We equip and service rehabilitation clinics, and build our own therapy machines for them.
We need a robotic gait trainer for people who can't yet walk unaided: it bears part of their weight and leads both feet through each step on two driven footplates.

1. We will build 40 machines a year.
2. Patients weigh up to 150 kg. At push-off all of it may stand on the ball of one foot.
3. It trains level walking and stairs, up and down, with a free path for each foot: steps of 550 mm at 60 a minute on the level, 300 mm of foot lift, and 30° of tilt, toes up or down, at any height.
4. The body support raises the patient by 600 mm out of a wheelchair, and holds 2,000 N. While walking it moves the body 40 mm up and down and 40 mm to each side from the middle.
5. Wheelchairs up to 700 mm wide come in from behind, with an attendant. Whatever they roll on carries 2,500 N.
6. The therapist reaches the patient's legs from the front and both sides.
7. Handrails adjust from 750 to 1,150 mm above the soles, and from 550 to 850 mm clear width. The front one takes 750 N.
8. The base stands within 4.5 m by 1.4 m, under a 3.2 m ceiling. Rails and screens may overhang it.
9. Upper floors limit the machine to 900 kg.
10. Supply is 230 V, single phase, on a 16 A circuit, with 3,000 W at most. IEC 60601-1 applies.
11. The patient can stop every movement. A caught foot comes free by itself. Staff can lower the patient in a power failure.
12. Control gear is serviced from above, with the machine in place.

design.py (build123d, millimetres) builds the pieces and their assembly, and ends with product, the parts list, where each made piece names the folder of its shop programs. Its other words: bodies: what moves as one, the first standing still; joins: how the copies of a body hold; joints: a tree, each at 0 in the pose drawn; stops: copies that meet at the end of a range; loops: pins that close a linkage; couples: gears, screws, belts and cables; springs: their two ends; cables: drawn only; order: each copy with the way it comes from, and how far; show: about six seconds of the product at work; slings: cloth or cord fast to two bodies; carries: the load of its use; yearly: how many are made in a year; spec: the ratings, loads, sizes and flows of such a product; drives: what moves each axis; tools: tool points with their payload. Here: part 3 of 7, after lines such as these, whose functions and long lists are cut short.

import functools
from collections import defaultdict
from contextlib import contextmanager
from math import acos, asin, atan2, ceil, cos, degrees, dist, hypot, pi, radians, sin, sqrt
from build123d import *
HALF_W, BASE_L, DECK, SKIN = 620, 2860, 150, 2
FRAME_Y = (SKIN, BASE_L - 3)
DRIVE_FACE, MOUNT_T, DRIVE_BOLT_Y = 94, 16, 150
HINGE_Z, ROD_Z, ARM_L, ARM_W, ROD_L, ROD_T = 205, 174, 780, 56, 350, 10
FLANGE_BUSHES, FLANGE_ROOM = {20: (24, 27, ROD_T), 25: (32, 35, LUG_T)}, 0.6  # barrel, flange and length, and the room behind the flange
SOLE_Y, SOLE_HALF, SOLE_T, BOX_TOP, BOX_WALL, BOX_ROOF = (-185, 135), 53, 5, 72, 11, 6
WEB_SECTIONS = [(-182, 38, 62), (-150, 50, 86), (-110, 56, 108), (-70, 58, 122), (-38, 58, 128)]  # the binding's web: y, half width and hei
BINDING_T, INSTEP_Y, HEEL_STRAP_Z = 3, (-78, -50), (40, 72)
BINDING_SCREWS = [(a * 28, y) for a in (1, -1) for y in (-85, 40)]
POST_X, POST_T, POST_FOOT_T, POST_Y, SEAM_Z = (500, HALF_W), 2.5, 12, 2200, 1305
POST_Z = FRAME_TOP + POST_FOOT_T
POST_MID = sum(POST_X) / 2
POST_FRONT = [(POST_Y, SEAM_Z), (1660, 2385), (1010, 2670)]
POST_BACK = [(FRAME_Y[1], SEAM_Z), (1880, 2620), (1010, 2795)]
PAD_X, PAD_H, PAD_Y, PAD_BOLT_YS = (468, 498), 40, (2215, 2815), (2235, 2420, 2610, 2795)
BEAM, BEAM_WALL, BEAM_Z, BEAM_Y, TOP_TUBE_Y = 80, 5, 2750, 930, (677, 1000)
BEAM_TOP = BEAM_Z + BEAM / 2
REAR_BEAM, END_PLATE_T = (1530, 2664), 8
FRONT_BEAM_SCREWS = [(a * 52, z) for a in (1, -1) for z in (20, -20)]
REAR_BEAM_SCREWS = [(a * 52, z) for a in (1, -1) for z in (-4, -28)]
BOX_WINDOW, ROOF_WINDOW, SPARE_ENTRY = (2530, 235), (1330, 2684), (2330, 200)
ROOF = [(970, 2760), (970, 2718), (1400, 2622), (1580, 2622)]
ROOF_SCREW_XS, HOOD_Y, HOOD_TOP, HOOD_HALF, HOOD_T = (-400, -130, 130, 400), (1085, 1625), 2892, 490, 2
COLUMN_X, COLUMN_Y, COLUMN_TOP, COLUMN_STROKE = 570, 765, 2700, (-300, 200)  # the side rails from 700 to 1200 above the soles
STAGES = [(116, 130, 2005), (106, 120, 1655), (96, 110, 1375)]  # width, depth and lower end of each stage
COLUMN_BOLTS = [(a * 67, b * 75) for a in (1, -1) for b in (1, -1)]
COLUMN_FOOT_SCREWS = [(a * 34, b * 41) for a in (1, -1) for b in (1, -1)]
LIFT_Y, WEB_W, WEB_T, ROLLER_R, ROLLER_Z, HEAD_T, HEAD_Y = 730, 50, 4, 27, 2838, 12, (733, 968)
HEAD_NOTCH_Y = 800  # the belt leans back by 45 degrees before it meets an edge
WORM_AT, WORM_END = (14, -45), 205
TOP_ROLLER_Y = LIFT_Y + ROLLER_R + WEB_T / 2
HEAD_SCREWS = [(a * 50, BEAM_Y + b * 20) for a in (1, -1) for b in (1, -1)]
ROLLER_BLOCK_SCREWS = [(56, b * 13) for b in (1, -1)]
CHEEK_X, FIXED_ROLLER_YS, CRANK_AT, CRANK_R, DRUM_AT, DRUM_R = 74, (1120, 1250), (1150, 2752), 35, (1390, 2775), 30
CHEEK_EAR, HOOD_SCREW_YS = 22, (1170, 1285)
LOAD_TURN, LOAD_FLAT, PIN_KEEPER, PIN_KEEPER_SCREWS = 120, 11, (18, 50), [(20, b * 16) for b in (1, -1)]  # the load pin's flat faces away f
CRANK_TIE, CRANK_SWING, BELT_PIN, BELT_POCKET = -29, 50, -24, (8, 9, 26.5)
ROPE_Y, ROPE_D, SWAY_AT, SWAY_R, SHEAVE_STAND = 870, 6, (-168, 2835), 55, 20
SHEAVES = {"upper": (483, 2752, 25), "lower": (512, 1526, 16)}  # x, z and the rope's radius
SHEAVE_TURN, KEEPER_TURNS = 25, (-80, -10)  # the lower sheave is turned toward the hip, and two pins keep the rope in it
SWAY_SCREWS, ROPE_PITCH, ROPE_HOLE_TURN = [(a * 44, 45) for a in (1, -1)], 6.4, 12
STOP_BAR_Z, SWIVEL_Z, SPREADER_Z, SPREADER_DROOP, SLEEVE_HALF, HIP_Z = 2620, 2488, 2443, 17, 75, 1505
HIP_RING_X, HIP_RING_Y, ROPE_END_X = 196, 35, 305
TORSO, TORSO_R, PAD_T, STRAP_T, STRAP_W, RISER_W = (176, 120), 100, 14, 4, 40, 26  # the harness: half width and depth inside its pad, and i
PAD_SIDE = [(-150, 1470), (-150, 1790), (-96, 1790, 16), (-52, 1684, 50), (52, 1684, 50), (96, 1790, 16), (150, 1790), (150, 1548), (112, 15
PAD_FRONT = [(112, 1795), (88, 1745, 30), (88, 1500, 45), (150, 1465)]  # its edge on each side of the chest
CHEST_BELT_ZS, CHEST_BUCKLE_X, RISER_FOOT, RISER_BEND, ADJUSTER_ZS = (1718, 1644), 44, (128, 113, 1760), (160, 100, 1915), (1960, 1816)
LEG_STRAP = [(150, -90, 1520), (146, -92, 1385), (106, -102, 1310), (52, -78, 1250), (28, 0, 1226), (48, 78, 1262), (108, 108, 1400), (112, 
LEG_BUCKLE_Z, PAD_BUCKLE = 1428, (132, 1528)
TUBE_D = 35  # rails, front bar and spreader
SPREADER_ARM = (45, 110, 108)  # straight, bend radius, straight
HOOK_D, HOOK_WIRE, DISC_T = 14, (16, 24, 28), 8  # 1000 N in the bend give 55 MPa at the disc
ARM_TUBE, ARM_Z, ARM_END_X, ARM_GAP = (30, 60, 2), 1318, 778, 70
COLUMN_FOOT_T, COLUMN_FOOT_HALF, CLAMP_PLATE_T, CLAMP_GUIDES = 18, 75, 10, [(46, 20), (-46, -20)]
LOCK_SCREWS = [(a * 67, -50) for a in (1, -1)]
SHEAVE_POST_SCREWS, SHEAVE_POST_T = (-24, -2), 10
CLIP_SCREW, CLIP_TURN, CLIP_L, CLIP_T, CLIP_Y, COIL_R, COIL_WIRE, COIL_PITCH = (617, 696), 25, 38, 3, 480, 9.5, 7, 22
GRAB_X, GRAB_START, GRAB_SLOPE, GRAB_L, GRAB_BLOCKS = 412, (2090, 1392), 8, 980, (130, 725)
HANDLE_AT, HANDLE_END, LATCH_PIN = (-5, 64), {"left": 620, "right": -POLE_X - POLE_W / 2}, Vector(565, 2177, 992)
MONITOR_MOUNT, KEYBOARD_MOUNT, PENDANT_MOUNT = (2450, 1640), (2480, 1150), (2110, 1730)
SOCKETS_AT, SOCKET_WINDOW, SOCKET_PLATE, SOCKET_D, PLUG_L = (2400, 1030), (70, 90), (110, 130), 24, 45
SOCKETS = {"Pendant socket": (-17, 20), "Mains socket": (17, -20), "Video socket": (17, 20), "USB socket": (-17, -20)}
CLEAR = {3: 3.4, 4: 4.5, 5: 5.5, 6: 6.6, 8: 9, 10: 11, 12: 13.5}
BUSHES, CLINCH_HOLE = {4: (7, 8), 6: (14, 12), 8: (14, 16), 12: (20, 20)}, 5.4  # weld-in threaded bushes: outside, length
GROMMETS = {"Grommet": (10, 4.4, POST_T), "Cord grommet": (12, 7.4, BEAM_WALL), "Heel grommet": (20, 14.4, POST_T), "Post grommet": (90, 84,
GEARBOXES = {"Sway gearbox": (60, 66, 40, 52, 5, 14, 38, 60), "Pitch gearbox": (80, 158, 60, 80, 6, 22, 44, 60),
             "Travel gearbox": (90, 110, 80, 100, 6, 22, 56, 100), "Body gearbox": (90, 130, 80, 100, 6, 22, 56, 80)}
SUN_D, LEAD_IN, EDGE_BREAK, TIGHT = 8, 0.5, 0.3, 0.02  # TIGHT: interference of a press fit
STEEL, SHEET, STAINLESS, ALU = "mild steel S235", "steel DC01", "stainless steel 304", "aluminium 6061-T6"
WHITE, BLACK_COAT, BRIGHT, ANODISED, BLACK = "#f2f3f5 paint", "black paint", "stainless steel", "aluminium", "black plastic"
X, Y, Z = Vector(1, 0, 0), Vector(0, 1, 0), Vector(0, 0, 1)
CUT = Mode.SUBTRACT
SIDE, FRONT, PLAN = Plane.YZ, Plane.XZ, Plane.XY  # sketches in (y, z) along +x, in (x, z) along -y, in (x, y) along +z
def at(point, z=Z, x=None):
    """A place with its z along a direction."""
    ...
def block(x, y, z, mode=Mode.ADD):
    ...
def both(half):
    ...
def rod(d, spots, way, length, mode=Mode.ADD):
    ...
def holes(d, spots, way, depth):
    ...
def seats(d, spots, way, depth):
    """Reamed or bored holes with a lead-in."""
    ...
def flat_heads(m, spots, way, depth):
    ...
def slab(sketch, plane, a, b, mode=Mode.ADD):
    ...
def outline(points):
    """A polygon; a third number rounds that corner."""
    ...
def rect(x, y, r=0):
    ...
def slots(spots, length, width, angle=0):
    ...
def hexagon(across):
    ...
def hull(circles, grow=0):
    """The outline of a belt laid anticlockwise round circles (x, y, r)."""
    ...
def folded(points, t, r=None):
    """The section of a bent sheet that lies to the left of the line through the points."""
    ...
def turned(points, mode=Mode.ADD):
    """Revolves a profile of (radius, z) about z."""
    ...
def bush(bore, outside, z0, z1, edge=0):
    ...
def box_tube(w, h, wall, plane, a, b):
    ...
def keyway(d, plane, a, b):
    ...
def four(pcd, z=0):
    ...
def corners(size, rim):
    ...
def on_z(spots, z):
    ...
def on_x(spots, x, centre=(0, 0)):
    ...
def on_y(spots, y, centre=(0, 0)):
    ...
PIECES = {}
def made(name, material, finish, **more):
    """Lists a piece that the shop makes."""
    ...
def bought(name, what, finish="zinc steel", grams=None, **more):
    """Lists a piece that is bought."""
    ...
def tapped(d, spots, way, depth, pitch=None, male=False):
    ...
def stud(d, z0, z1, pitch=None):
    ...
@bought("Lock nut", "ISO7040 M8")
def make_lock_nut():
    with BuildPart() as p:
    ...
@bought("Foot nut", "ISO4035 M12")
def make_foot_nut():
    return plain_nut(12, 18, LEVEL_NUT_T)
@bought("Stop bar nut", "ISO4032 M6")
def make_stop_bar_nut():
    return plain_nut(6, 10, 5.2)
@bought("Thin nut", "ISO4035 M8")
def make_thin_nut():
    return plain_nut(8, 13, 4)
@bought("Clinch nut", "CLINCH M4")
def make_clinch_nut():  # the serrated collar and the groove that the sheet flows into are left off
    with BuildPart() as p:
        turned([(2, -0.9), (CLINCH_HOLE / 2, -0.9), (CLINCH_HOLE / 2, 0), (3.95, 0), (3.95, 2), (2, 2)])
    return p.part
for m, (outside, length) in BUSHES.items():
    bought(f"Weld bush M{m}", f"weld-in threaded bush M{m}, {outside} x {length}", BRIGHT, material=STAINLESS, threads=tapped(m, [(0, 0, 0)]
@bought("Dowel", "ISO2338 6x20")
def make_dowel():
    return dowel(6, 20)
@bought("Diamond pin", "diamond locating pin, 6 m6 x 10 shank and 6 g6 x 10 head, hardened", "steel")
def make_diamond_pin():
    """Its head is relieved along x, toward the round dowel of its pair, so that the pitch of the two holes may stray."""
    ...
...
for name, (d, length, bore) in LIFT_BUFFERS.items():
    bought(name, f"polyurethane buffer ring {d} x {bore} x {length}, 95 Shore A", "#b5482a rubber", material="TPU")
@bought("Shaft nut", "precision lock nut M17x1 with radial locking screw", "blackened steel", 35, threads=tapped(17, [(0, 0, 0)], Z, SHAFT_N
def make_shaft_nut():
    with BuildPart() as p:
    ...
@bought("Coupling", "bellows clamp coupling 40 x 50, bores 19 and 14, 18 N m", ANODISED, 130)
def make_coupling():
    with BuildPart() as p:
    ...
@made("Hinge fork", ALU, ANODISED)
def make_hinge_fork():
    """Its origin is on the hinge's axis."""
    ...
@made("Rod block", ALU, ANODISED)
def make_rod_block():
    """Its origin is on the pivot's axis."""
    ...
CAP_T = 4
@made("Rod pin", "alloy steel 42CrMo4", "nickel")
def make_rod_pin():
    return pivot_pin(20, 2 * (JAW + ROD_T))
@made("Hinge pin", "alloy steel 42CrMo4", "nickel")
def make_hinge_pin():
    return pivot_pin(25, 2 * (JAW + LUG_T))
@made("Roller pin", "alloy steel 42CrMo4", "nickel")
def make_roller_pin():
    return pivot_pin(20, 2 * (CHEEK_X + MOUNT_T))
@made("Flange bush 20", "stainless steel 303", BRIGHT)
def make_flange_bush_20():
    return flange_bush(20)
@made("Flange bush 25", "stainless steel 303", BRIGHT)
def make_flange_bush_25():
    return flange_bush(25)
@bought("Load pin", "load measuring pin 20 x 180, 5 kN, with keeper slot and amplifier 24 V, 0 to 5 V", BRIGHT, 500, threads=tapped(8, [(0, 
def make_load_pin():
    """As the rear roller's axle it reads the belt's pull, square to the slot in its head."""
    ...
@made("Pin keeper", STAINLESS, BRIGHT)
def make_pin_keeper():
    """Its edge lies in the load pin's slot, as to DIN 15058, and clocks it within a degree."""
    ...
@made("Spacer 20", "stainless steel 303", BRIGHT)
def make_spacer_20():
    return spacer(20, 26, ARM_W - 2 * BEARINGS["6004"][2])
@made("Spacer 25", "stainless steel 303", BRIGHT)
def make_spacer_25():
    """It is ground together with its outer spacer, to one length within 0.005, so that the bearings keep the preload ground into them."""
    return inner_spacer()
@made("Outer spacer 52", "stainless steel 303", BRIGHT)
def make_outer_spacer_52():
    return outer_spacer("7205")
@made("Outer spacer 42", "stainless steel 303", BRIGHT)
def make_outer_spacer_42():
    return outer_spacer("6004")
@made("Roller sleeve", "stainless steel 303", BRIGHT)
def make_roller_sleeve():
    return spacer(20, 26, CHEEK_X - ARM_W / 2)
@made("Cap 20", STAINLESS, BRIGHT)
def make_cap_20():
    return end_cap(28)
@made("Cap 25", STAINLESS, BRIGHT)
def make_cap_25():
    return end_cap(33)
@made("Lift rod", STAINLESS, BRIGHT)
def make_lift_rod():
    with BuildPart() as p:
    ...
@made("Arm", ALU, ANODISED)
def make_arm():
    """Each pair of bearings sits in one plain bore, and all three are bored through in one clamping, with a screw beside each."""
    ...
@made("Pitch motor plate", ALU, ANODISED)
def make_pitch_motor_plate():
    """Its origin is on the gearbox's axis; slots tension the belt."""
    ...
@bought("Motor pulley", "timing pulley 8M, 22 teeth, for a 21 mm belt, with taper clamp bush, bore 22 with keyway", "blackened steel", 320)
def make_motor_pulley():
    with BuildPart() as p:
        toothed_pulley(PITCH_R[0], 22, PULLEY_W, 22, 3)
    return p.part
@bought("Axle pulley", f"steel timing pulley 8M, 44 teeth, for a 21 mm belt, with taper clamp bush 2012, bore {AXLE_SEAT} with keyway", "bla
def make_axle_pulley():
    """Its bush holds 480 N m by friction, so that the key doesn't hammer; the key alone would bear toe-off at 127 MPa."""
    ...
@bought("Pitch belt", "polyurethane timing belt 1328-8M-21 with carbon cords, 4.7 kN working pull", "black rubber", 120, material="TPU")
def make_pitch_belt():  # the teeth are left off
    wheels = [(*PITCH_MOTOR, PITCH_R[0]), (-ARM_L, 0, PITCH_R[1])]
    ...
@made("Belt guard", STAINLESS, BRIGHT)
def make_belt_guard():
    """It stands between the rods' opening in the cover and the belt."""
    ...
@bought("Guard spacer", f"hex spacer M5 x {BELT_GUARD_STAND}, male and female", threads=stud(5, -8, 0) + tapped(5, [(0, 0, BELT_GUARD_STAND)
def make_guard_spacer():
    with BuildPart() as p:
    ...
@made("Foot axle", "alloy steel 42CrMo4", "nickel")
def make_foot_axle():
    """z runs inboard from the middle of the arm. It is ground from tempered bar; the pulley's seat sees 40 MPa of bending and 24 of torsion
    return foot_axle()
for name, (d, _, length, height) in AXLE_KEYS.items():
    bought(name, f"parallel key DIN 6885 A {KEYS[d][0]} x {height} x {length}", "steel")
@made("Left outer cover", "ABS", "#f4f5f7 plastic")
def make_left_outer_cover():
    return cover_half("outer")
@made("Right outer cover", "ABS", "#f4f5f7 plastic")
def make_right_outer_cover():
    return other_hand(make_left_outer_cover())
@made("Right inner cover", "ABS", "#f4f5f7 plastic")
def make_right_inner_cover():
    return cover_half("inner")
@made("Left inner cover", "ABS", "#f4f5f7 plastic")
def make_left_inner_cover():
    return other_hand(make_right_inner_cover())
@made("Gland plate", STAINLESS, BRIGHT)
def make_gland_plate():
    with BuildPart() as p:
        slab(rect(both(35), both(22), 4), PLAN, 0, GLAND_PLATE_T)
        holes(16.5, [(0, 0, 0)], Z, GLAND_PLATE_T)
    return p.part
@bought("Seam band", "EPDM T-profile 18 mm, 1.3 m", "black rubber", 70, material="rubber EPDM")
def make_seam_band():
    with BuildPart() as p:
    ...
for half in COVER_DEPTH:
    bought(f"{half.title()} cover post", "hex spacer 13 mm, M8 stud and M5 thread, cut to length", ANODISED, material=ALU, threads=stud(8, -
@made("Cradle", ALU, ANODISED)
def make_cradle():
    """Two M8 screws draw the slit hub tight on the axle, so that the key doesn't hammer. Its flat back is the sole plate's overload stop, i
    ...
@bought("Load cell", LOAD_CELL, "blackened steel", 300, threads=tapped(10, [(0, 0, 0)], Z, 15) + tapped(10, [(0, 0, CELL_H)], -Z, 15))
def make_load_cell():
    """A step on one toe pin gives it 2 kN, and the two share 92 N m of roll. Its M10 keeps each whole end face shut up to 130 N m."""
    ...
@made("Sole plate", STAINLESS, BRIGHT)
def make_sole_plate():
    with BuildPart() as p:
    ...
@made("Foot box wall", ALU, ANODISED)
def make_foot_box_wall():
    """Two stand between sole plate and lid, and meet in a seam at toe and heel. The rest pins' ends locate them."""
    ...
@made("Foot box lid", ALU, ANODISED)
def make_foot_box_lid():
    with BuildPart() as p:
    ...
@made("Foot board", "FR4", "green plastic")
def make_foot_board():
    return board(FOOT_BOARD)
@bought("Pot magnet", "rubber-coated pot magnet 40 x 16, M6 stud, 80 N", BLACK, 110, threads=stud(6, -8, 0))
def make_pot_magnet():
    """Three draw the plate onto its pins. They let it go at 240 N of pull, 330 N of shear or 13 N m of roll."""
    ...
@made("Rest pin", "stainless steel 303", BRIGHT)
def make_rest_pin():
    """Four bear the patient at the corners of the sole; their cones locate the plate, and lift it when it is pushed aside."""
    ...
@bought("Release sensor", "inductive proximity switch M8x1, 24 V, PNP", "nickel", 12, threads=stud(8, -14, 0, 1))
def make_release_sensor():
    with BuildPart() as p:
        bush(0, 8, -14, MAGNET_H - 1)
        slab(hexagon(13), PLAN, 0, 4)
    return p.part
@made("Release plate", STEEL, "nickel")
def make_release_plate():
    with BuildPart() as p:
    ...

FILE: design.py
def shoe_form(grow):
    """The forefoot as the binding wraps it, from toe to instep."""
    with BuildPart() as p:
        for y, half, height in WEB_SECTIONS:
            w, h = half + grow, height + grow
            with BuildSketch(FRONT.offset(-y)):
                with BuildLine():
                    Polyline((-w, 0.4 * height), (-w, -5), (w, -5), (w, 0.4 * height))
                    Spline((w, 0.4 * height), (0, h), (-w, 0.4 * height), tangents=[(0, 1), (-1, 0), (0, -1)], tangent_scalars=(1.2, 1.2, 1.2))
                make_face()
        loft()
    return p.part


@bought("Binding", "snowshoe binding with a moulded web and ratchet straps, for shoes of 200 to 320 mm", "#efece4 plastic", 380, material="TPU")
def make_binding():
    t, (toe, *_, instep), (a, b), (low, high) = BINDING_T, WEB_SECTIONS, INSTEP_Y, HEEL_STRAP_Z
    with BuildPart() as p:
        add(shoe_form(2))
        slab(rect((a, b), (70, 140)), SIDE, *both(70), Mode.INTERSECT)  # the instep strap lies on the web
        add(shoe_form(0))
        add(shoe_form(-t), mode=CUT)
        for window in ([(-168, 9, 6), (-92, 9, 8), (-112, 54, 16), (-166, 46, 10)], [(-76, 9, 5), (-50, 9, 5), (-50, 66, 7), (-94, 60, 7)]):
            slab(outline(window), SIDE, *both(70), CUT)
        for window in ([(9, -168, 4), (30, -168, 4), (40, -122, 6), (9, -122, 6)], [(12, -110, 5), (42, -110, 6), (42, -78, 5), (12, -78, 5)]):
            for side in (1, -1):
                slab(outline([(side * x, y, r) for x, y, r in window]), PLAN, 58, 140, CUT)
        slab(outline([(-18, instep[0] + 1), (-12, b + 1, 6), (12, b + 1, 6), (18, instep[0] + 1)]), PLAN, 100, 140, CUT)  # for the ankle
        block(both(70), SOLE_Y, (-10, 1), CUT)
        slab(outline([(-36, toe[0], 4), (36, toe[0], 4), (54, -120, 30), (57, -40, 8), (46, 20, 30), (50, 115, 24), (-50, 115, 24), (-46, 20, 30), (-57, -40, 8), (-54, -120, 30)]), PLAN, 0, t)
        # the instep strap's ratchet buckle, its release lever and the toothed end that comes out of it
        slab(outline([(-20, 117), (0, 123), (36, 108), (44, 118, 3), (14, 138, 10), (-20, 133, 3)]), FRONT, 3 - a, -3 - b)
        slab(outline([(-8, 131), (-44, 136, 1.5), (-44, 141, 1.5), (4, 141, 3), (4, 131)]), FRONT, -a - 2, -b + 2)
        with Locations(Pos(-18, (a + b) / 2, 124) * Rot(0, -14, 0)):
            Box(40, b - a - 6, t, align=(Align.MAX, Align.CENTER, Align.MIN))
            with Locations(*[(-8 - 5 * k, 0, t) for k in range(7)]):
                Box(2.5, b - a - 10, t)
        # the heel strap, with its pad, two stays and a tensioning dial on each side
        slab(folded([(57, -46), (50, 124), (-50, 124), (-57, -46)], t, 40), PLAN, low, high)
        slab(rect(both(26), (low - 12, high + 14), 12), FRONT, -115, -122)
        for side in (1, -1):
            slab(outline([(18, 1), (72, 1), (52, 22, 12), (48, low + 8), (16, low + 8), (26, 22, 12)]), SIDE, side * 46, side * 52)
            rod(36, [(side * 52, 6, (low + high) / 2 + 6)], X * side, 6)
            rod(22, [(side * 58, 6, (low + high) / 2 + 6)], X * side, 2)
        holes(CLEAR[5], on_z(BINDING_SCREWS, 0), Z, t)
    return p.part


# ======================================================================== Gantry

def along(a, b, length):
    """The point that lies so far from a toward b."""
    return tuple(u + (v - u) * length / dist(a, b) for u, v in zip(a, b))


STRIP_HALF = (POST_X[1] - POST_X[0]) / 2 - POST_T
grab_point = lambda s: (GRAB_START[0] + s * cos(radians(GRAB_SLOPE)), GRAB_START[1] - s * sin(radians(GRAB_SLOPE)))
WALL_SCREWS = [(0, 38), (0, -38)]
LATCH_SCREWS, INTERLOCK_SCREWS = [(POST_MID + a * 28, 1012) for a in (1, -1)], [(LATCH_PIN.X + a * 36, 930) for a in (1, -1)]
STRIP_NUTS = [(x - POST_MID, z) for x, z in LATCH_SCREWS]
INTERLOCK_HOLE = (25, 890)
HEEL_HOLE, RESET_Y = 220, -770  # the main switch's height on the back of the left post, and the reset button's from there
MAIN_SWITCH, MAIN_SWITCH_SCREWS, RESET_SCREWS = (90, 140, 80), [(0, b * 56) for b in (1, -1)], [(0, b * 26) for b in (1, -1)]
SWITCH_STRIP_NUTS = MAIN_SWITCH_SCREWS + [(x, RESET_Y + y) for x, y in RESET_SCREWS]
POST_EARTH = (sum(PAD_X) / 2, 2700)
SOCKET_SCREWS = corners(SOCKET_PLATE, 10)


def lower_plate():
    slab(rect((POST_Y, FRAME_Y[1]), (POST_Z, SEAM_Z)), SIDE, 0, POST_T)


def upper_plate():
    slab(outline(POST_BACK + POST_FRONT[::-1]), SIDE, 0, POST_T)


@made("Lower inner plate", STEEL, WHITE)
def make_lower_inner_plate():
    with BuildPart() as p:
        lower_plate()
        holes(GROMMETS["Post grommet"][0], on_x([BOX_WINDOW], 0), X, POST_T)
        holes(CLEAR[8], on_x([grab_point(GRAB_BLOCKS[1])], 0), X, POST_T)
    return p.part


@made("Lower outer plate", STEEL, WHITE)
def make_lower_outer_plate():
    """The console can be fitted to either post."""
    with BuildPart() as p:
        lower_plate()
        holes(CLEAR[5], on_x(WALL_SCREWS, 0, KEYBOARD_MOUNT), X, POST_T)
        holes(16.5, on_x([SPARE_ENTRY], 0), X, POST_T)
        slab(Pos(SOCKETS_AT) * rect(*(both(v / 2) for v in SOCKET_WINDOW), 6), SIDE, 0, POST_T, CUT)  # hand hole
        holes(CLEAR[5], on_x(SOCKET_SCREWS, 0, SOCKETS_AT), X, POST_T)
    return p.part


@made("Blank plate", SHEET, WHITE)
def make_blank_plate():
    with BuildPart() as p:
        slab(rect(*(both(v / 2) for v in SOCKET_PLATE), 6), PLAN, 0, SKIN)
        holes(CLEAR[5], on_z(SOCKET_SCREWS, 0), Z, SKIN)
    return p.part


@made("Socket plate", SHEET, WHITE)
def make_socket_plate():
    """The console's leads end on it from both sides, in plugs that lock and grip their cords."""
    with BuildPart() as p:
        add(make_blank_plate())
        holes(SOCKET_D + 0.3, on_z(SOCKETS.values(), 0), Z, SKIN)
    return p.part


for name, what in zip(SOCKETS, ("12-pole socket 24 V", "touch-proof outlet 230 V 6 A with earth", "HDMI feed-through", "USB feed-through")):
    bought(name, f"panel {what}, M24x1, with its locking plug and cord grip", BLACK, 35, material="PA6", threads=stud(SOCKET_D, -14, 0, 1))


@functools.cache
def make_socket():  # the plug is drawn as part of it
    with BuildPart() as p:
        turned([(0, -25), (10, -25), (10, -14), (SOCKET_D / 2, -14), (SOCKET_D / 2, 0), (15, 0), (15, 3), (11, 3), (11, 6), (13, 6), (13, 18), (10, 18), (10, 32), (6, PLUG_L), (0, PLUG_L)])
    return p.part


@bought("Socket nut", "ring nut M24x1, polyamide", BLACK, 3, material="PA6", threads=tapped(SOCKET_D, [(0, 0, 0)], Z, 5, 1))
def make_socket_nut():
    with BuildPart() as p:
        bush(SOCKET_D, 30, 0, 5, LEAD_IN)
    return p.part


@made("Upper inner plate", STEEL, WHITE)
def make_upper_inner_plate():
    with BuildPart() as p:
        upper_plate()
        holes(GROMMETS["Roof grommet"][0], on_x([ROOF_WINDOW], 0), X, POST_T)
        holes(CLEAR[8], on_x(REAR_BEAM_SCREWS, 0, REAR_BEAM), X, POST_T)
        holes(CLEAR[8], on_x([grab_point(GRAB_BLOCKS[0])], 0), X, POST_T)
    return p.part


@made("Upper outer plate", STEEL, WHITE)
def make_upper_outer_plate():
    with BuildPart() as p:
        upper_plate()
        for mount in (MONITOR_MOUNT, PENDANT_MOUNT):
            holes(CLEAR[5], on_x(WALL_SCREWS, 0, mount), X, POST_T)
    return p.part


@made("Lower front strip", STEEL, WHITE)
def make_lower_front_strip():
    with BuildPart() as p:
        block(both(STRIP_HALF), (POST_Y, POST_Y + POST_T), (POST_Z, SEAM_Z))
        holes(CLEAR[5], on_y(STRIP_NUTS, POST_Y), Y, POST_T)
        holes(CLINCH_HOLE, on_y(INTERLOCK_SCREWS, POST_Y, (-POST_MID, 0)), Y, POST_T)
        holes(GROMMETS["Grommet"][0], on_y([INTERLOCK_HOLE], POST_Y), Y, POST_T)
    return p.part


HEEL_PLACE = at((0, FRAME_Y[1], POST_Z + HEEL_HOLE), Y)


@made("Lower back strip", STEEL, WHITE)
def make_lower_back_strip():
    """Its origin is in its outer face, at the main switch's height."""
    with BuildPart() as p:
        block(both(STRIP_HALF), (HEEL_HOLE, HEEL_HOLE + POST_Z - SEAM_Z + 1.5), (-POST_T, 0))
    return p.part


@made("Switch strip", STEEL, WHITE)
def make_switch_strip():
    """The left post's back strip."""
    with BuildPart() as p:
        add(make_lower_back_strip())
        holes(GROMMETS["Heel grommet"][0], [(0, 0, 0)], -Z, POST_T)
        holes(GROMMETS["Grommet"][0], [(0, RESET_Y, 0)], -Z, POST_T)
        holes(CLEAR[5], on_z(SWITCH_STRIP_NUTS, 0), -Z, POST_T)
    return p.part


@made("Upper front strip", STEEL, WHITE)
def make_upper_front_strip():
    with BuildPart() as p:
        slab(folded(POST_FRONT[::-1], POST_T), SIDE, *both(STRIP_HALF))
    return p.part


@made("Upper back strip", STEEL, WHITE)
def make_upper_back_strip():
    with BuildPart() as p:
        slab(folded([*POST_BACK[:2], along(POST_BACK[2], POST_BACK[1], 0.6)], POST_T), SIDE, *both(STRIP_HALF))
    return p.part


@made("Post foot", STEEL, WHITE)
def make_post_foot():
    with BuildPart() as p:
        block((PAD_X[0], HALF_W), (POST_Y, FRAME_Y[1]), both(POST_FOOT_T / 2))
        holes(CLEAR[12], [(sum(PAD_X) / 2, y, POST_FOOT_T / 2) for y in PAD_BOLT_YS], -Z, POST_FOOT_T)
        holes(5, on_z([POST_EARTH], POST_FOOT_T / 2), -Z, POST_FOOT_T)
    return p.part


@made("Nose plate", STEEL, WHITE)
def make_nose_plate():
    with BuildPart() as p:
        block((POST_X[0] - POST_MID, POST_X[1] - POST_MID), (TOP_TUBE_Y[1], POST_FRONT[2][0]), (POST_FRONT[2][1], POST_BACK[2][1]))
        holes(46, [(0, TOP_TUBE_Y[1], BEAM_Z)], Y, 10)
    return p.part


NUT_PLATE_T = 10


def nut_plate(ys, zs, spots, m=8):
    with BuildPart() as p:
        slab(rect(ys, zs, 4), SIDE, *both(NUT_PLATE_T / 2))
        holes(m, on_x(spots, NUT_PLATE_T / 2), -X, NUT_PLATE_T)
    return p.part


@made("Rear nut plate", STEEL, WHITE)
def make_rear_nut_plate():
    return nut_plate(both(66), (-42, 8), REAR_BEAM_SCREWS)


@made("Front nut plate", STEEL, WHITE)
def make_front_nut_plate():
    return nut_plate(both(66), both(29), FRONT_BEAM_SCREWS)


@made("Grab nut plate", STEEL, WHITE)
def make_grab_nut_plate():
    return nut_plate((-12, 48), (-40, 100), [(0, 0)])


@made("Console nut plate", STEEL, WHITE)
def make_console_nut_plate():
    return nut_plate(both(20), both(60), WALL_SCREWS, 5)


@bought("Weld nut M5", "hexagon weld nut with flange DIN 977 M5", "steel", material=STEEL, threads=tapped(5, [(0, 0, 0)], Z, 5))
def make_weld_nut_m5():
    with BuildPart() as p:
        bush(0, 15.5, 0, 1)
        slab(hexagon(8), PLAN, 1, 5)
        holes(5, [(0, 0, 0)], Z, 5)
    return p.part


COIL_EXIT = (705, BEAM_Z - 4)


@made("Top tube", STEEL, WHITE)
def make_top_tube():
    """Drilled on both sides, so that it serves left and right."""
    with BuildPart() as p:
        box_tube(BEAM, BEAM, BEAM_WALL, FRONT, -TOP_TUBE_Y[1], -TOP_TUBE_Y[0])
        for a in (1, -1):
            holes(CLEAR[8], on_x(FRONT_BEAM_SCREWS, a * BEAM / 2, (BEAM_Y, 0)), X * -a, BEAM_WALL)
            holes(GROMMETS["Cord grommet"][0], on_x([COIL_EXIT], a * BEAM / 2, (0, -BEAM_Z)), X * -a, BEAM_WALL)
        holes(20, [(0, COLUMN_Y, -BEAM / 2)], Z, BEAM_WALL)
    return p.part


@made("Column plate", STEEL, WHITE)
def make_column_plate():
    with BuildPart() as p:
        slab(rect(both(78), both(86), 5), PLAN, 0, BEAM_Z - BEAM / 2 - COLUMN_TOP)
        holes(CLEAR[8], on_z(COLUMN_BOLTS, 0), Z, 10)
        holes(20, [(0, 0, 0)], Z, 10)
        holes(4, [(a * (CLIP_SCREW[0] - COLUMN_X), CLIP_SCREW[1] - COLUMN_Y, 0) for a in (1, -1)], Z, 10)
    return p.part


PLUG_RIBS, RIB_GRIP = [(z, z + 1.5) for z in (-13, -9, -5)], 0.4  # the ribs stand so much beyond the tube's bore


def tube_plug(w, h, wall):
    bore = lambda grow: rect(both(w / 2 - wall + grow), both(h / 2 - wall + grow), max(wall + grow, 1))
    with BuildPart() as p:
        slab(rect(both(w / 2), both(h / 2), min(2 * wall, 4)), PLAN, 0, 4)
        slab(bore(-1), PLAN, -14, 0)
        for rib in PLUG_RIBS:
            slab(bore(RIB_GRIP), PLAN, *rib)
        slab(bore(-3.5), PLAN, -14, 0, CUT)
    return p.part


@bought("Top tube plug", "ribbed tube plug 80 x 80", BLACK, material="TPE")
def make_top_tube_plug():
    return tube_plug(BEAM, BEAM, BEAM_WALL)


FRONT_BEAM_HALF, REAR_BEAM_HALF = COLUMN_X - BEAM / 2 - END_PLATE_T, POST_X[0] - END_PLATE_T
CHEEK_MID, ROOF_LIP_Z = CHEEK_X + MOUNT_T / 2, BEAM_Z - 6
SWAY_FACE = BEAM_Y - BEAM / 2 + 6
CHEEK_BUSHES = [(a * CHEEK_MID, 0, BEAM / 2) for a in (1, -1)]
FRONT_BUSHES = [  # thread, places and the way out of the wall
    (8, [(x, y - BEAM_Y, BEAM / 2) for x, y in HEAD_SCREWS] + CHEEK_BUSHES, Z),
    (6, [(SWAY_AT[0] + x, SWAY_FACE + y - BEAM_Y, BEAM / 2) for x, y in SWAY_SCREWS], Z),
    (8, [(a * SHEAVES["upper"][0], -BEAM / 2, SHEAVES["upper"][1] - BEAM_Z) for a in (1, -1)], -Y),
]


@made("Front beam", STEEL, WHITE)
def make_front_beam():
    with BuildPart() as p:
        box_tube(BEAM, BEAM, BEAM_WALL, SIDE, *both(FRONT_BEAM_HALF))
        for m, spots, way in FRONT_BUSHES:
            holes(BUSHES[m][0], spots, -way, BEAM_WALL)
        holes(5, [(x, BEAM / 2, ROOF_LIP_Z - BEAM_Z) for x in ROOF_SCREW_XS], -Y, BEAM_WALL)
    return p.part


@made("Rear beam", STEEL, WHITE)
def make_rear_beam():
    with BuildPart() as p:
        box_tube(BEAM, BEAM, BEAM_WALL, SIDE, *both(REAR_BEAM_HALF))
        holes(BUSHES[8][0], CHEEK_BUSHES, -Z, BEAM_WALL)
        holes(5, [(x, 0, -BEAM / 2) for x in ROOF_SCREW_XS], Z, BEAM_WALL)
    return p.part


def end_plate(screws):
    with BuildPart() as p:
        slab(rect(both(65), both(BEAM / 2), 4), SIDE, *both(END_PLATE_T / 2))
        holes(CLEAR[8], on_x(screws, END_PLATE_T / 2), -X, END_PLATE_T)
        holes(8.5, [(END_PLATE_T / 2, 0, 0)], -X, END_PLATE_T)  # vents the tube
    return p.part


@made("Front beam plate", STEEL, WHITE)
def make_front_beam_plate():
    return end_plate(FRONT_BEAM_SCREWS)


@made("Rear beam plate", STEEL, WHITE)
def make_rear_beam_plate():
    return end_plate(REAR_BEAM_SCREWS)


@made("Roof panel", SHEET, WHITE)
def make_roof_panel():
    hand_hole = Plane((0, *along(ROOF[1], ROOF[2], 250)), x_dir=X, z_dir=X.cross(Vector(0, *ROOF[2]) - Vector(0, *ROOF[1])))
    with BuildPart() as p:
        slab(folded(ROOF, SKIN), SIDE, *both(POST_X[0] - 1))
        holes(CLEAR[5], [(x, ROOF[0][0], ROOF_LIP_Z) for x in ROOF_SCREW_XS], Y, SKIN)
        holes(CLEAR[5], [(x, REAR_BEAM[0], ROOF[3][1]) for x in ROOF_SCREW_XS], Z, SKIN)
        slab(slots([(-115, 0)], 130, 64), hand_hole, *both(4), CUT)
    return p.part


HOOD_SCREWS = [(a * CHEEK_MID, y) for a in (1, -1) for y in HOOD_SCREW_YS]


@made("Hood", "aluminium 5052-H32", WHITE)
def make_hood():
    (y0, y1), low, bend = HOOD_Y, 2722, 2 * HOOD_T
    with BuildPart() as p:
        slab(folded([(y1, low), (y1, HOOD_TOP), (y0, HOOD_TOP), (y0, low)], HOOD_T), SIDE, *both(HOOD_HALF - bend))
        slab(folded([(HOOD_HALF, low), (HOOD_HALF, HOOD_TOP), (-HOOD_HALF, HOOD_TOP), (-HOOD_HALF, low)], HOOD_T), FRONT, bend - y1, -y0 - bend)
        block(both(CHEEK_MID + 12), (y0, y0 + 12), (low, HOOD_TOP), CUT)
        holes(CLEAR[5], on_z(HOOD_SCREWS, HOOD_TOP), -Z, HOOD_T)
        holes(20, [(CHEEK_X + MOUNT_T - WORM_AT[1], y1, DRUM_AT[1] - WORM_AT[0])], -Y, HOOD_T)  # for the hoist's hand crank
    return p.part


# ======================================================================== Body support

@made("Head plate", ALU, ANODISED)
def make_head_plate():
    with BuildPart() as p:
        slab(rect(both(CHEEK_X - 2), HEAD_Y, 4), PLAN, 0, HEAD_T)
        slab(rect(both(JAW), (LIFT_Y - 10, HEAD_NOTCH_Y), 10), PLAN, 0, HEAD_T, CUT)
        holes(CLEAR[8], on_z(HEAD_SCREWS, 0), Z, HEAD_T)
        holes(CLEAR[8], [(a * x, TOP_ROLLER_Y + y, 0) for a in (1, -1) for x, y in ROLLER_BLOCK_SCREWS], Z, HEAD_T)
    return p.part


ROLLER_FOOT = BEAM_TOP + HEAD_T - ROLLER_Z


@made("Roller block", ALU, ANODISED)
def make_roller_block():
    """Its origin is in the middle of the roller."""
    with BuildPart() as p:
        slab(outline([(JAW, ROLLER_FOOT), (68, ROLLER_FOOT), (68, ROLLER_FOOT + 12), (JAW + ROD_T, ROLLER_FOOT + 12, 6.5), (JAW + ROD_T, 30), (JAW, 30)]), FRONT, *both(22))
        seats(FLANGE_BUSHES[20][0], [(JAW + ROD_T, 0, 0)], -X, ROD_T)
        holes(CLEAR[8], on_z(ROLLER_BLOCK_SCREWS, ROLLER_FOOT), Z, 12)
    return p.part


@made("Belt roller", "stainless steel 303", BRIGHT)
def make_belt_roller():
    with BuildPart() as p:
        bush(0, 2 * ROLLER_R, *both(ARM_W / 2), 1)
        bearing_pair("6004")
    return p.part


LOAD_PIN_AT = at((0, FIXED_ROLLER_YS[1], ROLLER_Z), X) * Rot(0, 0, LOAD_TURN)


@made("Hoist cheek", ALU, ANODISED)
def make_hoist_cheek():
    _, _, pilot, pcd, m, *_ = GEARBOXES["Body gearbox"]
    rear, top, y = REAR_BEAM[1] + BEAM / 2, HOOD_TOP - HOOD_T, BEAM_Y + BEAM / 2 + 3
    with BuildPart() as p:
        slab(outline([(BEAM_Y - 20, BEAM_TOP), (y, BEAM_TOP, 8.5), (y, 2762), (1098, rear), (REAR_BEAM[0] + 30, rear), (REAR_BEAM[0] + 30, rear + CHEEK_EAR), (1495, rear + CHEEK_EAR, 12),
                      (1455, 2835), (1305, top), (1098, top), (965, BEAM_TOP + CHEEK_EAR, 30), (BEAM_Y - 20, BEAM_TOP + CHEEK_EAR)]), SIDE, *both(MOUNT_T / 2))
        seats(pilot, on_x([CRANK_AT, DRUM_AT], MOUNT_T / 2), -X, MOUNT_T)
        seats(20, [(MOUNT_T / 2, y, ROLLER_Z) for y in FIXED_ROLLER_YS], -X, MOUNT_T)
        holes(5, [(LOAD_PIN_AT * Pos(p)).position for p in on_z(PIN_KEEPER_SCREWS, MOUNT_T / 2)], -X, MOUNT_T)
        for centre in (CRANK_AT, DRUM_AT):
            holes(CLEAR[m], on_x(four(pcd), MOUNT_T / 2, centre), -X, MOUNT_T)
        holes(CLEAR[8], [(0, BEAM_Y, BEAM_TOP), (0, REAR_BEAM[0], rear)], Z, CHEEK_EAR)
        holes(5, [(0, y, top) for y in HOOD_SCREW_YS], -Z, 14)
    return p.part


HUB_END, HUB_SCREW = CHEEK_X - 2, (-19, 0, 56)  # the set screw stands opposite the key


@made("Crank web", "alloy steel 42CrMo4", "nickel")
def make_crank_web():
    with BuildPart() as p:
        slab(hull([(CRANK_TIE, 0, 11), (0, 0, 23), (CRANK_R, 0, 19), (0, 0, 23)]), PLAN, JAW, JAW + ROD_T)
        rod(38, [(0, 0, JAW)], Z, HUB_END - JAW)
        seats(22, [(0, 0, HUB_END)], -Z, HUB_END - JAW)
        seats(FLANGE_BUSHES[20][0], [(CRANK_R, 0, JAW)], Z, ROD_T)
        keyway(22, PLAN, JAW, HUB_END)
        holes(6, [HUB_SCREW], X, 12)
        holes(CLEAR[8], [(CRANK_TIE, 0, JAW)], Z, ROD_T)
    return p.part


@made("Crank tie", "stainless steel 303", BRIGHT)
def make_crank_tie():
    """It keeps the far web from turning about the crank pin."""
    with BuildPart() as p:
        bush(0, 16, *both(JAW), 0.3)
        for a in (1, -1):
            holes(8, [(0, 0, a * JAW)], Z * -a, 16)
    return p.part

@made("Hoist drum", ALU, ANODISED)
def make_hoist_drum():
    """The belt's sewn loop lies in the pocket, round a pin through both flanges."""
    under, wide, long = BELT_POCKET
    half = [(19, HUB_END), (19, JAW + 1), (45, JAW + 1), (45, JAW - 3), (DRUM_R, JAW - 3)]
    with BuildPart() as p:
        turned([(0, HUB_END), *half, *[(r, -z) for r, z in half[::-1]], (0, -HUB_END)])
        for a in (1, -1):
            seats(22, [(0, 0, a * HUB_END)], Z * -a, HUB_END)
        keyway(22, PLAN, *both(HUB_END))
        holes(6, [HUB_SCREW], X, 12)
        slab(rect(both(wide), both(long), 4.5), SIDE, -DRUM_R - 1, BELT_PIN + under, CUT)
        holes(8, [(BELT_PIN, 0, JAW + 1)], -Z, 2 * JAW + 2)
    return p.part


@made("Stub journal", "steel C45", "nickel")
def make_stub_journal():
    """z is measured from the middle of the belt; the 22 end is a press fit."""
    a, b, c = JAW + 4, HUB_END + 4, HUB_END + 16
    with BuildPart() as p:
        turned([(0, a), (10, a), (11.02, a + 2), (11.02, HUB_END), (13, HUB_END), (13, b), (9.99, b), (9.99, c - 1), (9, c), (0, c)])
    return p.part


@made("Bearing flange", ALU, ANODISED)
def make_bearing_flange():
    _, _, pilot, pcd, m, *_ = GEARBOXES["Body gearbox"]
    r, face = pilot / 2 - 0.02, CHEEK_X + MOUNT_T
    with BuildPart() as p:
        turned([(0, CHEEK_X + 2), (r - 1, CHEEK_X + 2), (r, CHEEK_X + 3), (r, face), (57, face), (57, face + 12), (0, face + 12)])
        seats(42 - TIGHT, [(0, 0, CHEEK_X + 2)], Z, 12)
        holes(36, [(0, 0, CHEEK_X)], Z, 30)
        holes(m, four(pcd, face), Z, 12)
    return p.part


HOIST = "worm gear motor 24 V 250 W, 16 rpm, 80 N m, with spring-applied brake, hand crank square that lifts the brake, absolute encoder and two geared limit switches"


@bought("Hoist motor", HOIST, "dark grey paint", 6400, threads=tapped(6, four(100), -Z, 14))
def make_hoist_motor():
    with BuildPart() as p:
        slab(rect(both(48), both(48), 10), PLAN, -85, 0)
        rod(80, [(0, 0, 0)], Z, 3)
        rod(72, [(48, *WORM_AT)], X, 122)
        rod(66, [(170, *WORM_AT)], X, WORM_END - 170)  # brake
        block((WORM_END, WORM_END + 20), (WORM_AT[0] - 5, WORM_AT[0] + 5), (WORM_AT[1] - 5, WORM_AT[1] + 5))
        holes(6, four(100), -Z, 14)
        holes(22.1, [(0, 0, 3)], -Z, 13)
        holes(28.1, [(0, 0, -10)], -Z, 15)
    return p.part


@bought("Hoist limit switch", HOIST, "#f5d000 plastic", 300)
def make_hoist_limit_switch():
    """Cams geared to the drum open it at the hook's top and bottom."""
    with BuildPart() as p:
        slab(rect(both(35), both(35), 6), PLAN, -130, -85)
    return p.part


@bought("Hoist motor shaft", HOIST, "steel")
def make_hoist_motor_shaft():
    with BuildPart() as p:
        keyed_shaft(22, 56)
    return p.part


SWAY_T = 5


@made("Sway bracket", STAINLESS, BRIGHT)
def make_sway_bracket():
    """Its origin is on the gearbox's axis, in the face that takes the gearbox."""
    _, _, pilot, pcd, m, *_ = GEARBOXES["Sway gearbox"]
    z = BEAM_TOP - SWAY_AT[1]
    with BuildPart() as p:
        slab(folded([(-SWAY_T, 36), (-SWAY_T, z), (62, z)], SWAY_T), SIDE, *both(55))
        holes(pilot + 0.3, [(0, 0, 0)], -Y, SWAY_T)
        holes(CLEAR[m], on_y(four(pcd), 0), -Y, SWAY_T)
        holes(CLEAR[6], on_z(SWAY_SCREWS, z), Z, SWAY_T)
    return p.part


def rope_groove(r, ropes=1):
    a = ropes * ROPE_PITCH / 2 + 0.1
    turned([(r - ROPE_D / 2, -a), (r + 8, -a), (r + 8, a), (r - ROPE_D / 2, a)], CUT)


@made("Rope wheel", ALU, ANODISED)
def make_rope_wheel():
    with BuildPart() as p:
        bush(0, 2 * SWAY_R + 4, *both(12), 1)
        rope_groove(SWAY_R, 2)
        holes(26, [(0, -33, -12)], Z, 20)  # both ropes are knotted in this pocket
        for a in (1, -1):
            way = Y.rotate(Axis.Z, a * ROPE_HOLE_TURN)
            holes(ROPE_D + 0.2, [Z * (-a * ROPE_PITCH / 2) - way * SWAY_R], way, 20)
        holes(4.5, [(20, 43, 12)], -Z, 4)  # it marks the middle of the sway
        seats(14, [(0, 0, -12)], Z, 24)
        keyway(14, PLAN, *both(12))
        holes(5, [(-SWAY_R, 0, 0)], X, SWAY_R)  # set screw
        holes(CLEAR[5], [(-SWAY_R, 0, 0)], X, SWAY_R - 18)
    return p.part


@made("Wheel cap", STAINLESS, BRIGHT)
def make_wheel_cap():
    with BuildPart() as p:
        bush(CLEAR[5], 26, 0, CAP_T)
    return p.part


for level, (*_, r) in SHEAVES.items():
    bought(f"{level.title()} sheave", f"ball-bearing rope sheave {2 * r + ROPE_D} mm, bore 8, with spacer", "white plastic", material="acetal (POM)")
    bought(f"{level.title()} sheave hub", PIECES[f"{level.title()} sheave"]["bought"], "steel")


@functools.cache
def make_sheave(level):
    r = SHEAVES[level][2]
    with BuildPart() as p:
        bush(16.1, 2 * r + ROPE_D, *both(7), 1)
        rope_groove(r)
    return p.part


@functools.cache
def make_sheave_hub():
    with BuildPart() as p:
        bush(8.2, 16, -SHEAVE_STAND, 9)
        bush(8.2, 20, -SHEAVE_STAND, -7.2)
        bush(8.2, 20, 7.2, 9)
    return p.part


BELT_END = "lift belt end 50 mm with quick-release swivel hook, 200 kg"
BELT_END_TOP = STOP_BAR_Z + 20


@bought("Belt end", BELT_END, "black fabric", 40, material="fabric")
def make_belt_end():
    with BuildPart() as p:
        block(both(WEB_W / 2), both(4), (2590, BELT_END_TOP))
        slab(rect(both(15), (2566, 2600), 8), SIDE, *both(WEB_W / 2 + 2))
    return p.part


@bought("Hook latch", BELT_END, "#c8202a plastic", 30)
def make_hook_latch():
    with BuildPart() as p:
        slab(rect(both(13), (2536, 2566), 4), SIDE, *both(20))
    return p.part


@bought("Swivel", BELT_END, BRIGHT, 190, threads=tapped(8, [(0, 3.2, SWIVEL_Z)], Y, 8))
def make_swivel():
    with BuildPart() as p:
        rod(26, [(0, 0, 2536)], -Z, 12)
        rod(12, [(0, 0, 2524)], -Z, 12)
        slab(hull([(0, SWIVEL_Z, 11), (0, 2509, 8)]), FRONT, -11.2, 8.8)
        block(both(12), both(3.2), (SWIVEL_Z - 12, SWIVEL_Z + 17), CUT)
        holes(10, [(0, 0, SWIVEL_Z)], -Y, 9)
        holes(8, [(0, 0, SWIVEL_Z)], Y, 12)
    return p.part


STOP_BAR_SCREWS = [(a * 34, 0) for a in (1, -1)]


@made("Stop bar", ALU, ANODISED)
def make_stop_bar():
    """Two bars clamp the belt."""
    with BuildPart() as p:
        block(both(82), (0, 10), both(10))
        holes(CLEAR[6], on_y(STOP_BAR_SCREWS, 0), Y, 10)
    return p.part


for length in (12, 20, 30, 80):
    bought(f"Shoulder screw {length}", f"shoulder screw ISO 7379 10 x {length}, M8, grade 12.9", "nickel", material="alloy steel 42CrMo4", threads=stud(8, -length - 13, -length))


@functools.cache
def make_shoulder_screw(length):
    with BuildPart() as p:
        bush(0, 16, 0, 7, 0.5)
        rod(9.96, [(0, 0, 0)], -Z, length)
        rod(8, [(0, 0, -length)], -Z, 13)
        slab(hexagon(5), PLAN, 3, 7, CUT)
    return p.part


@made("Spreader sleeve", STAINLESS, BRIGHT)
def make_spreader_sleeve():
    with BuildPart() as p:
        bush(TUBE_D + 0.2, 42, *both(SLEEVE_HALF))
        holes(5, [(0, -21, 0)], Y, 5)  # a screw shuts the welding vent
    return p.part


def bent_rod(d, first, radius, angle, last, wall=0):
    """Starts at the origin along +x and bends toward +y."""
    with BuildPart() as p:
        with BuildLine() as path:
            a = Line((0, 0), (first, 0))
            b = JernArc(a @ 1, a % 1, radius, angle)
            Line(b @ 1, b @ 1 + (b % 1) * last)
        with BuildSketch(SIDE):
            Circle(d / 2)
            if wall:
                Circle(d / 2 - wall, mode=CUT)
        sweep(path=path.line)
    return p.part


@made("Spreader arm", STAINLESS, BRIGHT)
def make_spreader_arm():
    return bent_rod(TUBE_D, SPREADER_ARM[0], SPREADER_ARM[1], SPREADER_DROOP, SPREADER_ARM[2], 2.5)


@made("Spreader lug", STAINLESS, BRIGHT)
def make_spreader_lug():
    with BuildPart() as p:
        slab(outline([(-22, 21), (22, 21), (8, 60, 8), (-8, 60, 8)]), FRONT, *both(3))
        holes(10.2, [(0, -3, SWIVEL_Z - SPREADER_Z)], Y, 6)
    return p.part


@made("Spreader disc", STAINLESS, BRIGHT)
def make_spreader_disc():
    with BuildPart() as p:
        bush(HOOK_D + 0.2, TUBE_D, 0, DISC_T)
    return p.part


@made("Spreader hook", STAINLESS, BRIGHT)
def make_spreader_hook():
    return bent_rod(HOOK_D, HOOK_WIRE[0], HOOK_WIRE[1], 180, HOOK_WIRE[2])


@bought("Hook keeper", "clip-on spring keeper for a 14 mm hook", BRIGHT, material="stainless spring steel 301", flexible=True)
def make_hook_keeper():
    """It shuts the hook's mouth over the disc."""
    y = 2 * HOOK_WIRE[1]
    with BuildPart() as p:
        rod(HOOK_D + 1.6, [(0, y, 0)], X, 6)
        block((0, 0.8), (TUBE_D / 2 + 1, y), both(3))
        holes(HOOK_D, [(0, y, 0)], X, 6)
    return p.part


ARM_ROOT = Pos(SLEEVE_HALF - 40, 0, 0) * Rot(-90, 0, 0)

ARM_TIP = ARM_ROOT * Pos(SPREADER_ARM[0], SPREADER_ARM[1], 0) * Rot(0, 0, SPREADER_DROOP) * Pos(SPREADER_ARM[2], -SPREADER_ARM[1], 0)
STRAP_AT = 17  # the risers' eyes lie so far along the hooks


def strap_place(a, b, share=0):
    """A place on a strap from a to b: z runs along it, x across it."""
    way = Vector(b) - Vector(a)
    return at(Vector(a) + way * share, way.normalized())


def strap(points, width, thick=STRAP_T, r=0):
    """Webbing or a padded sleeve along a line of points, mitred at each."""
    ways = [(Vector(b) - Vector(a)).normalized() for a, b in zip(points, points[1:])]
    places = [at(p, (u + v).normalized()) for p, u, v in zip(points, ways[:1] + ways, ways + ways[-1:])]
    loft([place * rect(both(width / 2), both(thick / 2), r) for place in places], ruled=True)


@bought("Rope clamp", "rope adjuster with long eye and self-releasing cam clamp that lets 6 mm rope run at 350 N", "zinc steel", 70)
def make_rope_clamp():
    """Its origin is the middle of the harness's hip ring. The ropes are drawn taut in it once columns and hoist are set."""
    with BuildPart() as p:
        slab(hull([(8, 0, 11), (56, 0, 6)]), FRONT, *both(2.5))
        slab(hull([(9, 0, 6.5), (46, 0, 2.5)]), FRONT, *both(2.5), CUT)
        slab(hull([(66, 0, 13), (ROPE_END_X - HIP_RING_X - 9, 0, 9), (76, 12, 6)]), FRONT, *both(7))
    return p.part


HARNESS = "padded body-weight support harness with risers and leg straps, 200 kg"
RISER_EYE = Pos(0, 0, SPREADER_Z) * ARM_TIP * Pos(STRAP_AT, 0, 0)
RISERS = [[tuple(RISER_EYE.position + (4.5, b, -9)), *[(x, b * y, z) for x, y, z in (RISER_BEND, RISER_FOOT)]] for b in (-1, 1)]
BELT_OUTSIDE = PAD_T + STRAP_T - 1  # the chest belts sink 1 into the pad
CHEST_Y = STRAP_T / 2 - TORSO[1] - BELT_OUTSIDE


def on_strap(points, z):
    """The places on a strap, and on its twin at the patient's right, where it first comes down to that height."""
    a, b = next((a, b) for a, b in zip(points, points[1:]) if b[2] < z)
    return [strap_place((s * a[0], *a[1:]), (s * b[0], *b[1:]), (a[2] - z) / (a[2] - b[2])) for s in (1, -1)]


def on_pad(x, z, proud):
    """The places on both front corners of the pad, so far outside it."""
    corner, r = Vector(TORSO[0] - TORSO_R, TORSO_R - TORSO[1]), TORSO_R + PAD_T
    turn = degrees(asin((x - corner.X) / r))
    return [Pos(s * corner.X, corner.Y, z) * Rot(0, 0, s * turn) * Pos(0, -r - proud, 0) for s in (1, -1)]


BUCKLES = [at((CHEST_BUCKLE_X, CHEST_Y, z), X, Z) for z in CHEST_BELT_ZS] + on_strap(LEG_STRAP, LEG_BUCKLE_Z)
ADJUSTERS = [place for riser in RISERS for z in ADJUSTER_ZS for place in on_strap(riser, z)] + on_pad(*PAD_BUCKLE, 4.5)


@bought("Harness buckle", HARNESS, "#303236 plastic", material="acetal (POM)")
def make_harness_buckle():
    """A side-release buckle; the webbing runs through it along z."""
    half = STRAP_W / 2
    with BuildPart() as p:
        slab(rect(both(half + 5), both(38), 6), FRONT, *both(8))
        fillet(p.edges().filter_by(Axis.X), 3)
        for a in (1, -1):
            holes(26, [(a * (half + 15), -8, 8)], Y, 16)  # for the fingers
            for z in (-26, -14, 30):
                block(both(half), (a * 5, a * 8), (z - 2, z + 2), CUT)
        block(both(half + 0.5), both(STRAP_T / 2 + 0.5), both(38), CUT)
    return p.part


@bought("Strap adjuster", HARNESS, "#303236 plastic", material="acetal (POM)")
def make_strap_adjuster():
    half = RISER_W / 2
    with BuildPart() as p:
        slab(rect(both(half + 5), both(20), 5), FRONT, *both(6))
        for z in (-8, 8):
            block(both(half), both(6), (z - 4, z + 4), CUT)
        block(both(half + 0.5), both(STRAP_T / 2 + 0.5), both(20), CUT)
    return p.part


def torso(grow, wall):
    """A band round the patient's trunk, seen from above."""
    with BuildSketch() as s:
        for g, mode in ((grow, Mode.ADD), (grow - wall, CUT)):
            RectangleRounded(2 * (TORSO[0] + g), 2 * (TORSO[1] + g), TORSO_R + g, mode=mode)
    return s.sketch


@bought("Harness", HARNESS, "black fabric", 1400, material="fabric")
def make_harness():
    """A pad round back and sides hangs on four risers; two belts close it over the chest, and a padded strap runs under each thigh."""
    eye, low, high = RISER_EYE, PAD_SIDE[0][1], PAD_SIDE[1][1]
    thigh = Edge.make_spline([Vector(q) for q in LEG_STRAP[1:]])
    leg = [LEG_STRAP[0], *[thigh @ (k / 20) for k in range(21)]]
    with BuildPart() as side:
        for riser in RISERS:
            strap(riser, RISER_W)
        rod(30, [(eye * Pos(-8, 0, 0)).position], eye.x_axis.direction, 11)
        holes(HOOK_D + 0.4, [(eye * Pos(-14, 0, 0)).position], eye.x_axis.direction, 28)
        strap(leg, STRAP_W)
        strap(leg[3:13], STRAP_W + 12, 18, 7)  # its padded sleeve
        rod(28, [(HIP_RING_X, HIP_RING_Y, HIP_Z - 4)], Z, 8)  # loop for the lateral rope
        with Locations(on_pad(*PAD_BUCKLE, 4.5)[0] * Pos(0, 0, 35)):  # the strap that shortens the pad's side, stitched on above its adjuster
            Box(RISER_W, STRAP_T, 140)
            with Locations((0, 4, 50)):
                Box(RISER_W, 10, 36)
        mirror(about=Plane.YZ)
    with BuildPart() as p:
        slab(torso(PAD_T, PAD_T), PLAN, low - 5, high + 5)
        slab(outline(PAD_SIDE), SIDE, *both(2 * TORSO[0]), Mode.INTERSECT)
        slab(outline(PAD_FRONT + [(-q[0], *q[1:]) for q in PAD_FRONT[::-1]]), FRONT, 0, 2 * TORSO[1], CUT)
        slab(outline([(-104, high + 5), (-70, 1745, 30), (70, 1745, 30), (104, high + 5)]), FRONT, -2 * TORSO[1], 0, CUT)  # between the shoulder blades
        for z in CHEST_BELT_ZS:
            slab(torso(BELT_OUTSIDE, STRAP_T), PLAN, z - STRAP_W / 2, z + STRAP_W / 2)
        block(both(2 * TORSO[0]), both(45), (1692, high), CUT)  # under the arms the upper belt ends in the pad
        slab(outline([(-22, 1734), (-2, 1706), (-44, 1652), (-76, 1670)]), FRONT, -CHEST_Y, STRAP_T + 1 - CHEST_Y)  # its loose end
        add(side.part)
        holes(7.9, [(s * HIP_RING_X, HIP_RING_Y, HIP_Z - 4) for s in (1, -1)], Z, 8)
        for places, piece in ((BUCKLES[:2], make_harness_buckle()), (ADJUSTERS[-2:], make_strap_adjuster())):  # the adjusters press into the pad
            with Locations(*places):
                add(piece, mode=CUT)
    return p.part


# ======================================================================== Columns and handrails

COLUMN = "three-stage lifting column, linear actuator 24 V 120 W with lead screw and Hall encoder, 2000 N pull, 500 N m across, 500 mm stroke"
STAGE_L, WIPER_H, GLIDE_L = 720, 6, 40  # run right out, the stages overlap by 220 and 290


def wiper_spigot(k, mode=Mode.ADD):
    w, d, z = STAGES[k]
    inset = 2.5 if mode == CUT else 2.5 - TIGHT
    slab(rect(both(w / 2 - inset), both(d / 2 - inset), 18 - inset - 5 * k), PLAN, z + WIPER_H, z + 2 * WIPER_H, mode)


def stage_tube(k, top):
    w, d, z = STAGES[k]
    slab(rect(both(w / 2), both(d / 2), 18 - 5 * k), PLAN, z + (WIPER_H if k < 2 else 0), top)
    slab(rect(both(w / 2 - 4.9), both(d / 2 - 4.9), 13 - 5 * k), PLAN, z + (16 if k == 2 else 0), top - (0 if k else 6), CUT)
    if k < 2:
        wiper_spigot(k, CUT)


@bought("Column top stage", COLUMN, "#e4e6ea paint", 5200)
def make_column_top_stage():
    with BuildPart() as p:
        stage_tube(0, COLUMN_TOP)
        slab(rect(both(76), both(84), 5), PLAN, COLUMN_TOP - 6, COLUMN_TOP)
        holes(CLEAR[8], on_z(COLUMN_BOLTS, COLUMN_TOP), -Z, 6)
    return p.part


@bought("Column middle stage", COLUMN, "#e4e6ea paint", 3250)
def make_column_middle_stage():
    with BuildPart() as p:
        stage_tube(1, STAGES[1][2] + STAGE_L)
        w, d, z = STAGES[2]
        low, high = (z + STAGE_L + v / 2 for v in COLUMN_STROKE)
        block(both(w / 2 + 2.1), both(20), (low - GLIDE_L, high), CUT)  # the end stage's glides run in these grooves
    return p.part


@bought("Column end stage", COLUMN, "#e4e6ea paint", 3650, threads=tapped(8, on_z(COLUMN_FOOT_SCREWS, STAGES[2][2]), Z, 16))
def make_column_end_stage():
    with BuildPart() as p:
        w, d, z = STAGES[2]
        stage_tube(2, z + STAGE_L)
        for a in (1, -1):
            block((a * (w / 2 - 1), a * (w / 2 + 2)), both(19.9), (z + STAGE_L - GLIDE_L, z + STAGE_L))
        holes(8, on_z(COLUMN_FOOT_SCREWS, STAGES[2][2]), Z, 16)
    return p.part


bought("Upper wiper", COLUMN, BLACK, 20)
bought("Lower wiper", COLUMN, BLACK, 20)


@functools.cache
def make_wiper(k):
    w, d, z = STAGES[k]
    with BuildPart() as p:
        slab(rect(both(w / 2 + 1), both(d / 2 + 1), 19 - 5 * k), PLAN, z, z + WIPER_H)
        wiper_spigot(k)
        slab(rect(both(w / 2 - 4.9), both(d / 2 - 4.9), 13 - 5 * k), PLAN, z, z + 2 * WIPER_H, CUT)
    return p.part


COLUMN_FOOT_Z, ARM_TOP, ARM_BOTTOM = STAGES[2][2] - COLUMN_FOOT_T, ARM_Z + ARM_TUBE[1] / 2, ARM_Z - ARM_TUBE[1] / 2


def lower_sheave(s):
    """Under the lower sheave's middle: x lies in its plane and y along its axis."""
    x, _, r = SHEAVES["lower"]
    return Pos(s * (x + r), ROPE_Y, 0) * Rot(0, 0, s * SHEAVE_TURN) * Pos(-s * r, 0, 0)


KEEPERS = [tuple(X.rotate(Axis.Z, a) * (SHEAVES["lower"][2] + ROPE_D / 2 + 3.5))[:2] for a in KEEPER_TURNS]


@made("Column foot", ALU, ANODISED)
def make_column_foot():
    """Either rear corner takes the sheave post."""
    with BuildPart() as p:
        slab(rect(both(COLUMN_FOOT_HALF), both(COLUMN_FOOT_HALF), 3), PLAN, 0, COLUMN_FOOT_T)
        for s in (1, -1):
            seat = Plane(Pos(-s * COLUMN_X, -COLUMN_Y, 0) * lower_sheave(s) * Pos(0, -SHEAVE_STAND - SHEAVE_POST_T, 0))
            slab(rect(both(60), (0, 40)), seat, 0, COLUMN_FOOT_T, CUT)
            holes(6, [seat.from_local_coords((s * x, 0, COLUMN_FOOT_T / 2)) for x in SHEAVE_POST_SCREWS], -seat.y_dir, 18)
        flat_heads(8, on_z(COLUMN_FOOT_SCREWS, 0), Z, COLUMN_FOOT_T)
        holes(10, [(0, 0, 0)], Z, COLUMN_FOOT_T)
        holes(8, on_z(CLAMP_GUIDES, 0), Z, COLUMN_FOOT_T)
        holes(6, on_z(LOCK_SCREWS, 0), Z, COLUMN_FOOT_T)
    return p.part


def clamp_holes(z, depth):
    holes(CLEAR[10], on_z([(0, 0), *CLAMP_GUIDES], z), Z, depth)


@made("Slide pad", "acetal (POM)", BLACK)
def make_slide_pad():
    with BuildPart() as p:
        block(both(COLUMN_FOOT_HALF), both(68), (0, COLUMN_FOOT_Z - ARM_TOP))
        block(both(COLUMN_FOOT_HALF), both(ARM_GAP / 2 - 0.15), (-20, 0))
        clamp_holes(-20, 40)
        holes(CLEAR[6], on_z(LOCK_SCREWS, 0), Z, 20)
    return p.part


@made("Clamp plate", STAINLESS, BRIGHT)
def make_clamp_plate():
    with BuildPart() as p:
        slab(rect(both(62), both(70), 4), PLAN, 0, CLAMP_PLATE_T)
        clamp_holes(0, CLAMP_PLATE_T)
    return p.part


@bought("Clamp lever", "adjustable clamp lever 95 mm, M10 x 95 stud", "black paint", 190, threads=stud(10, -95, 0))
def make_clamp_lever():
    with BuildPart() as p:
        rod(10, [(0, 0, 0)], -Z, 95)
        turned([(0, 0), (9, 0), (9, 5), (13, 7), (12, 42), (9, 46), (0, 46)])
        slab(hull([(2, 37, 8), (84, 58, 5)]), FRONT, *both(5))
        with Locations((86, 0, 58)):
            Sphere(9.5)
    return p.part
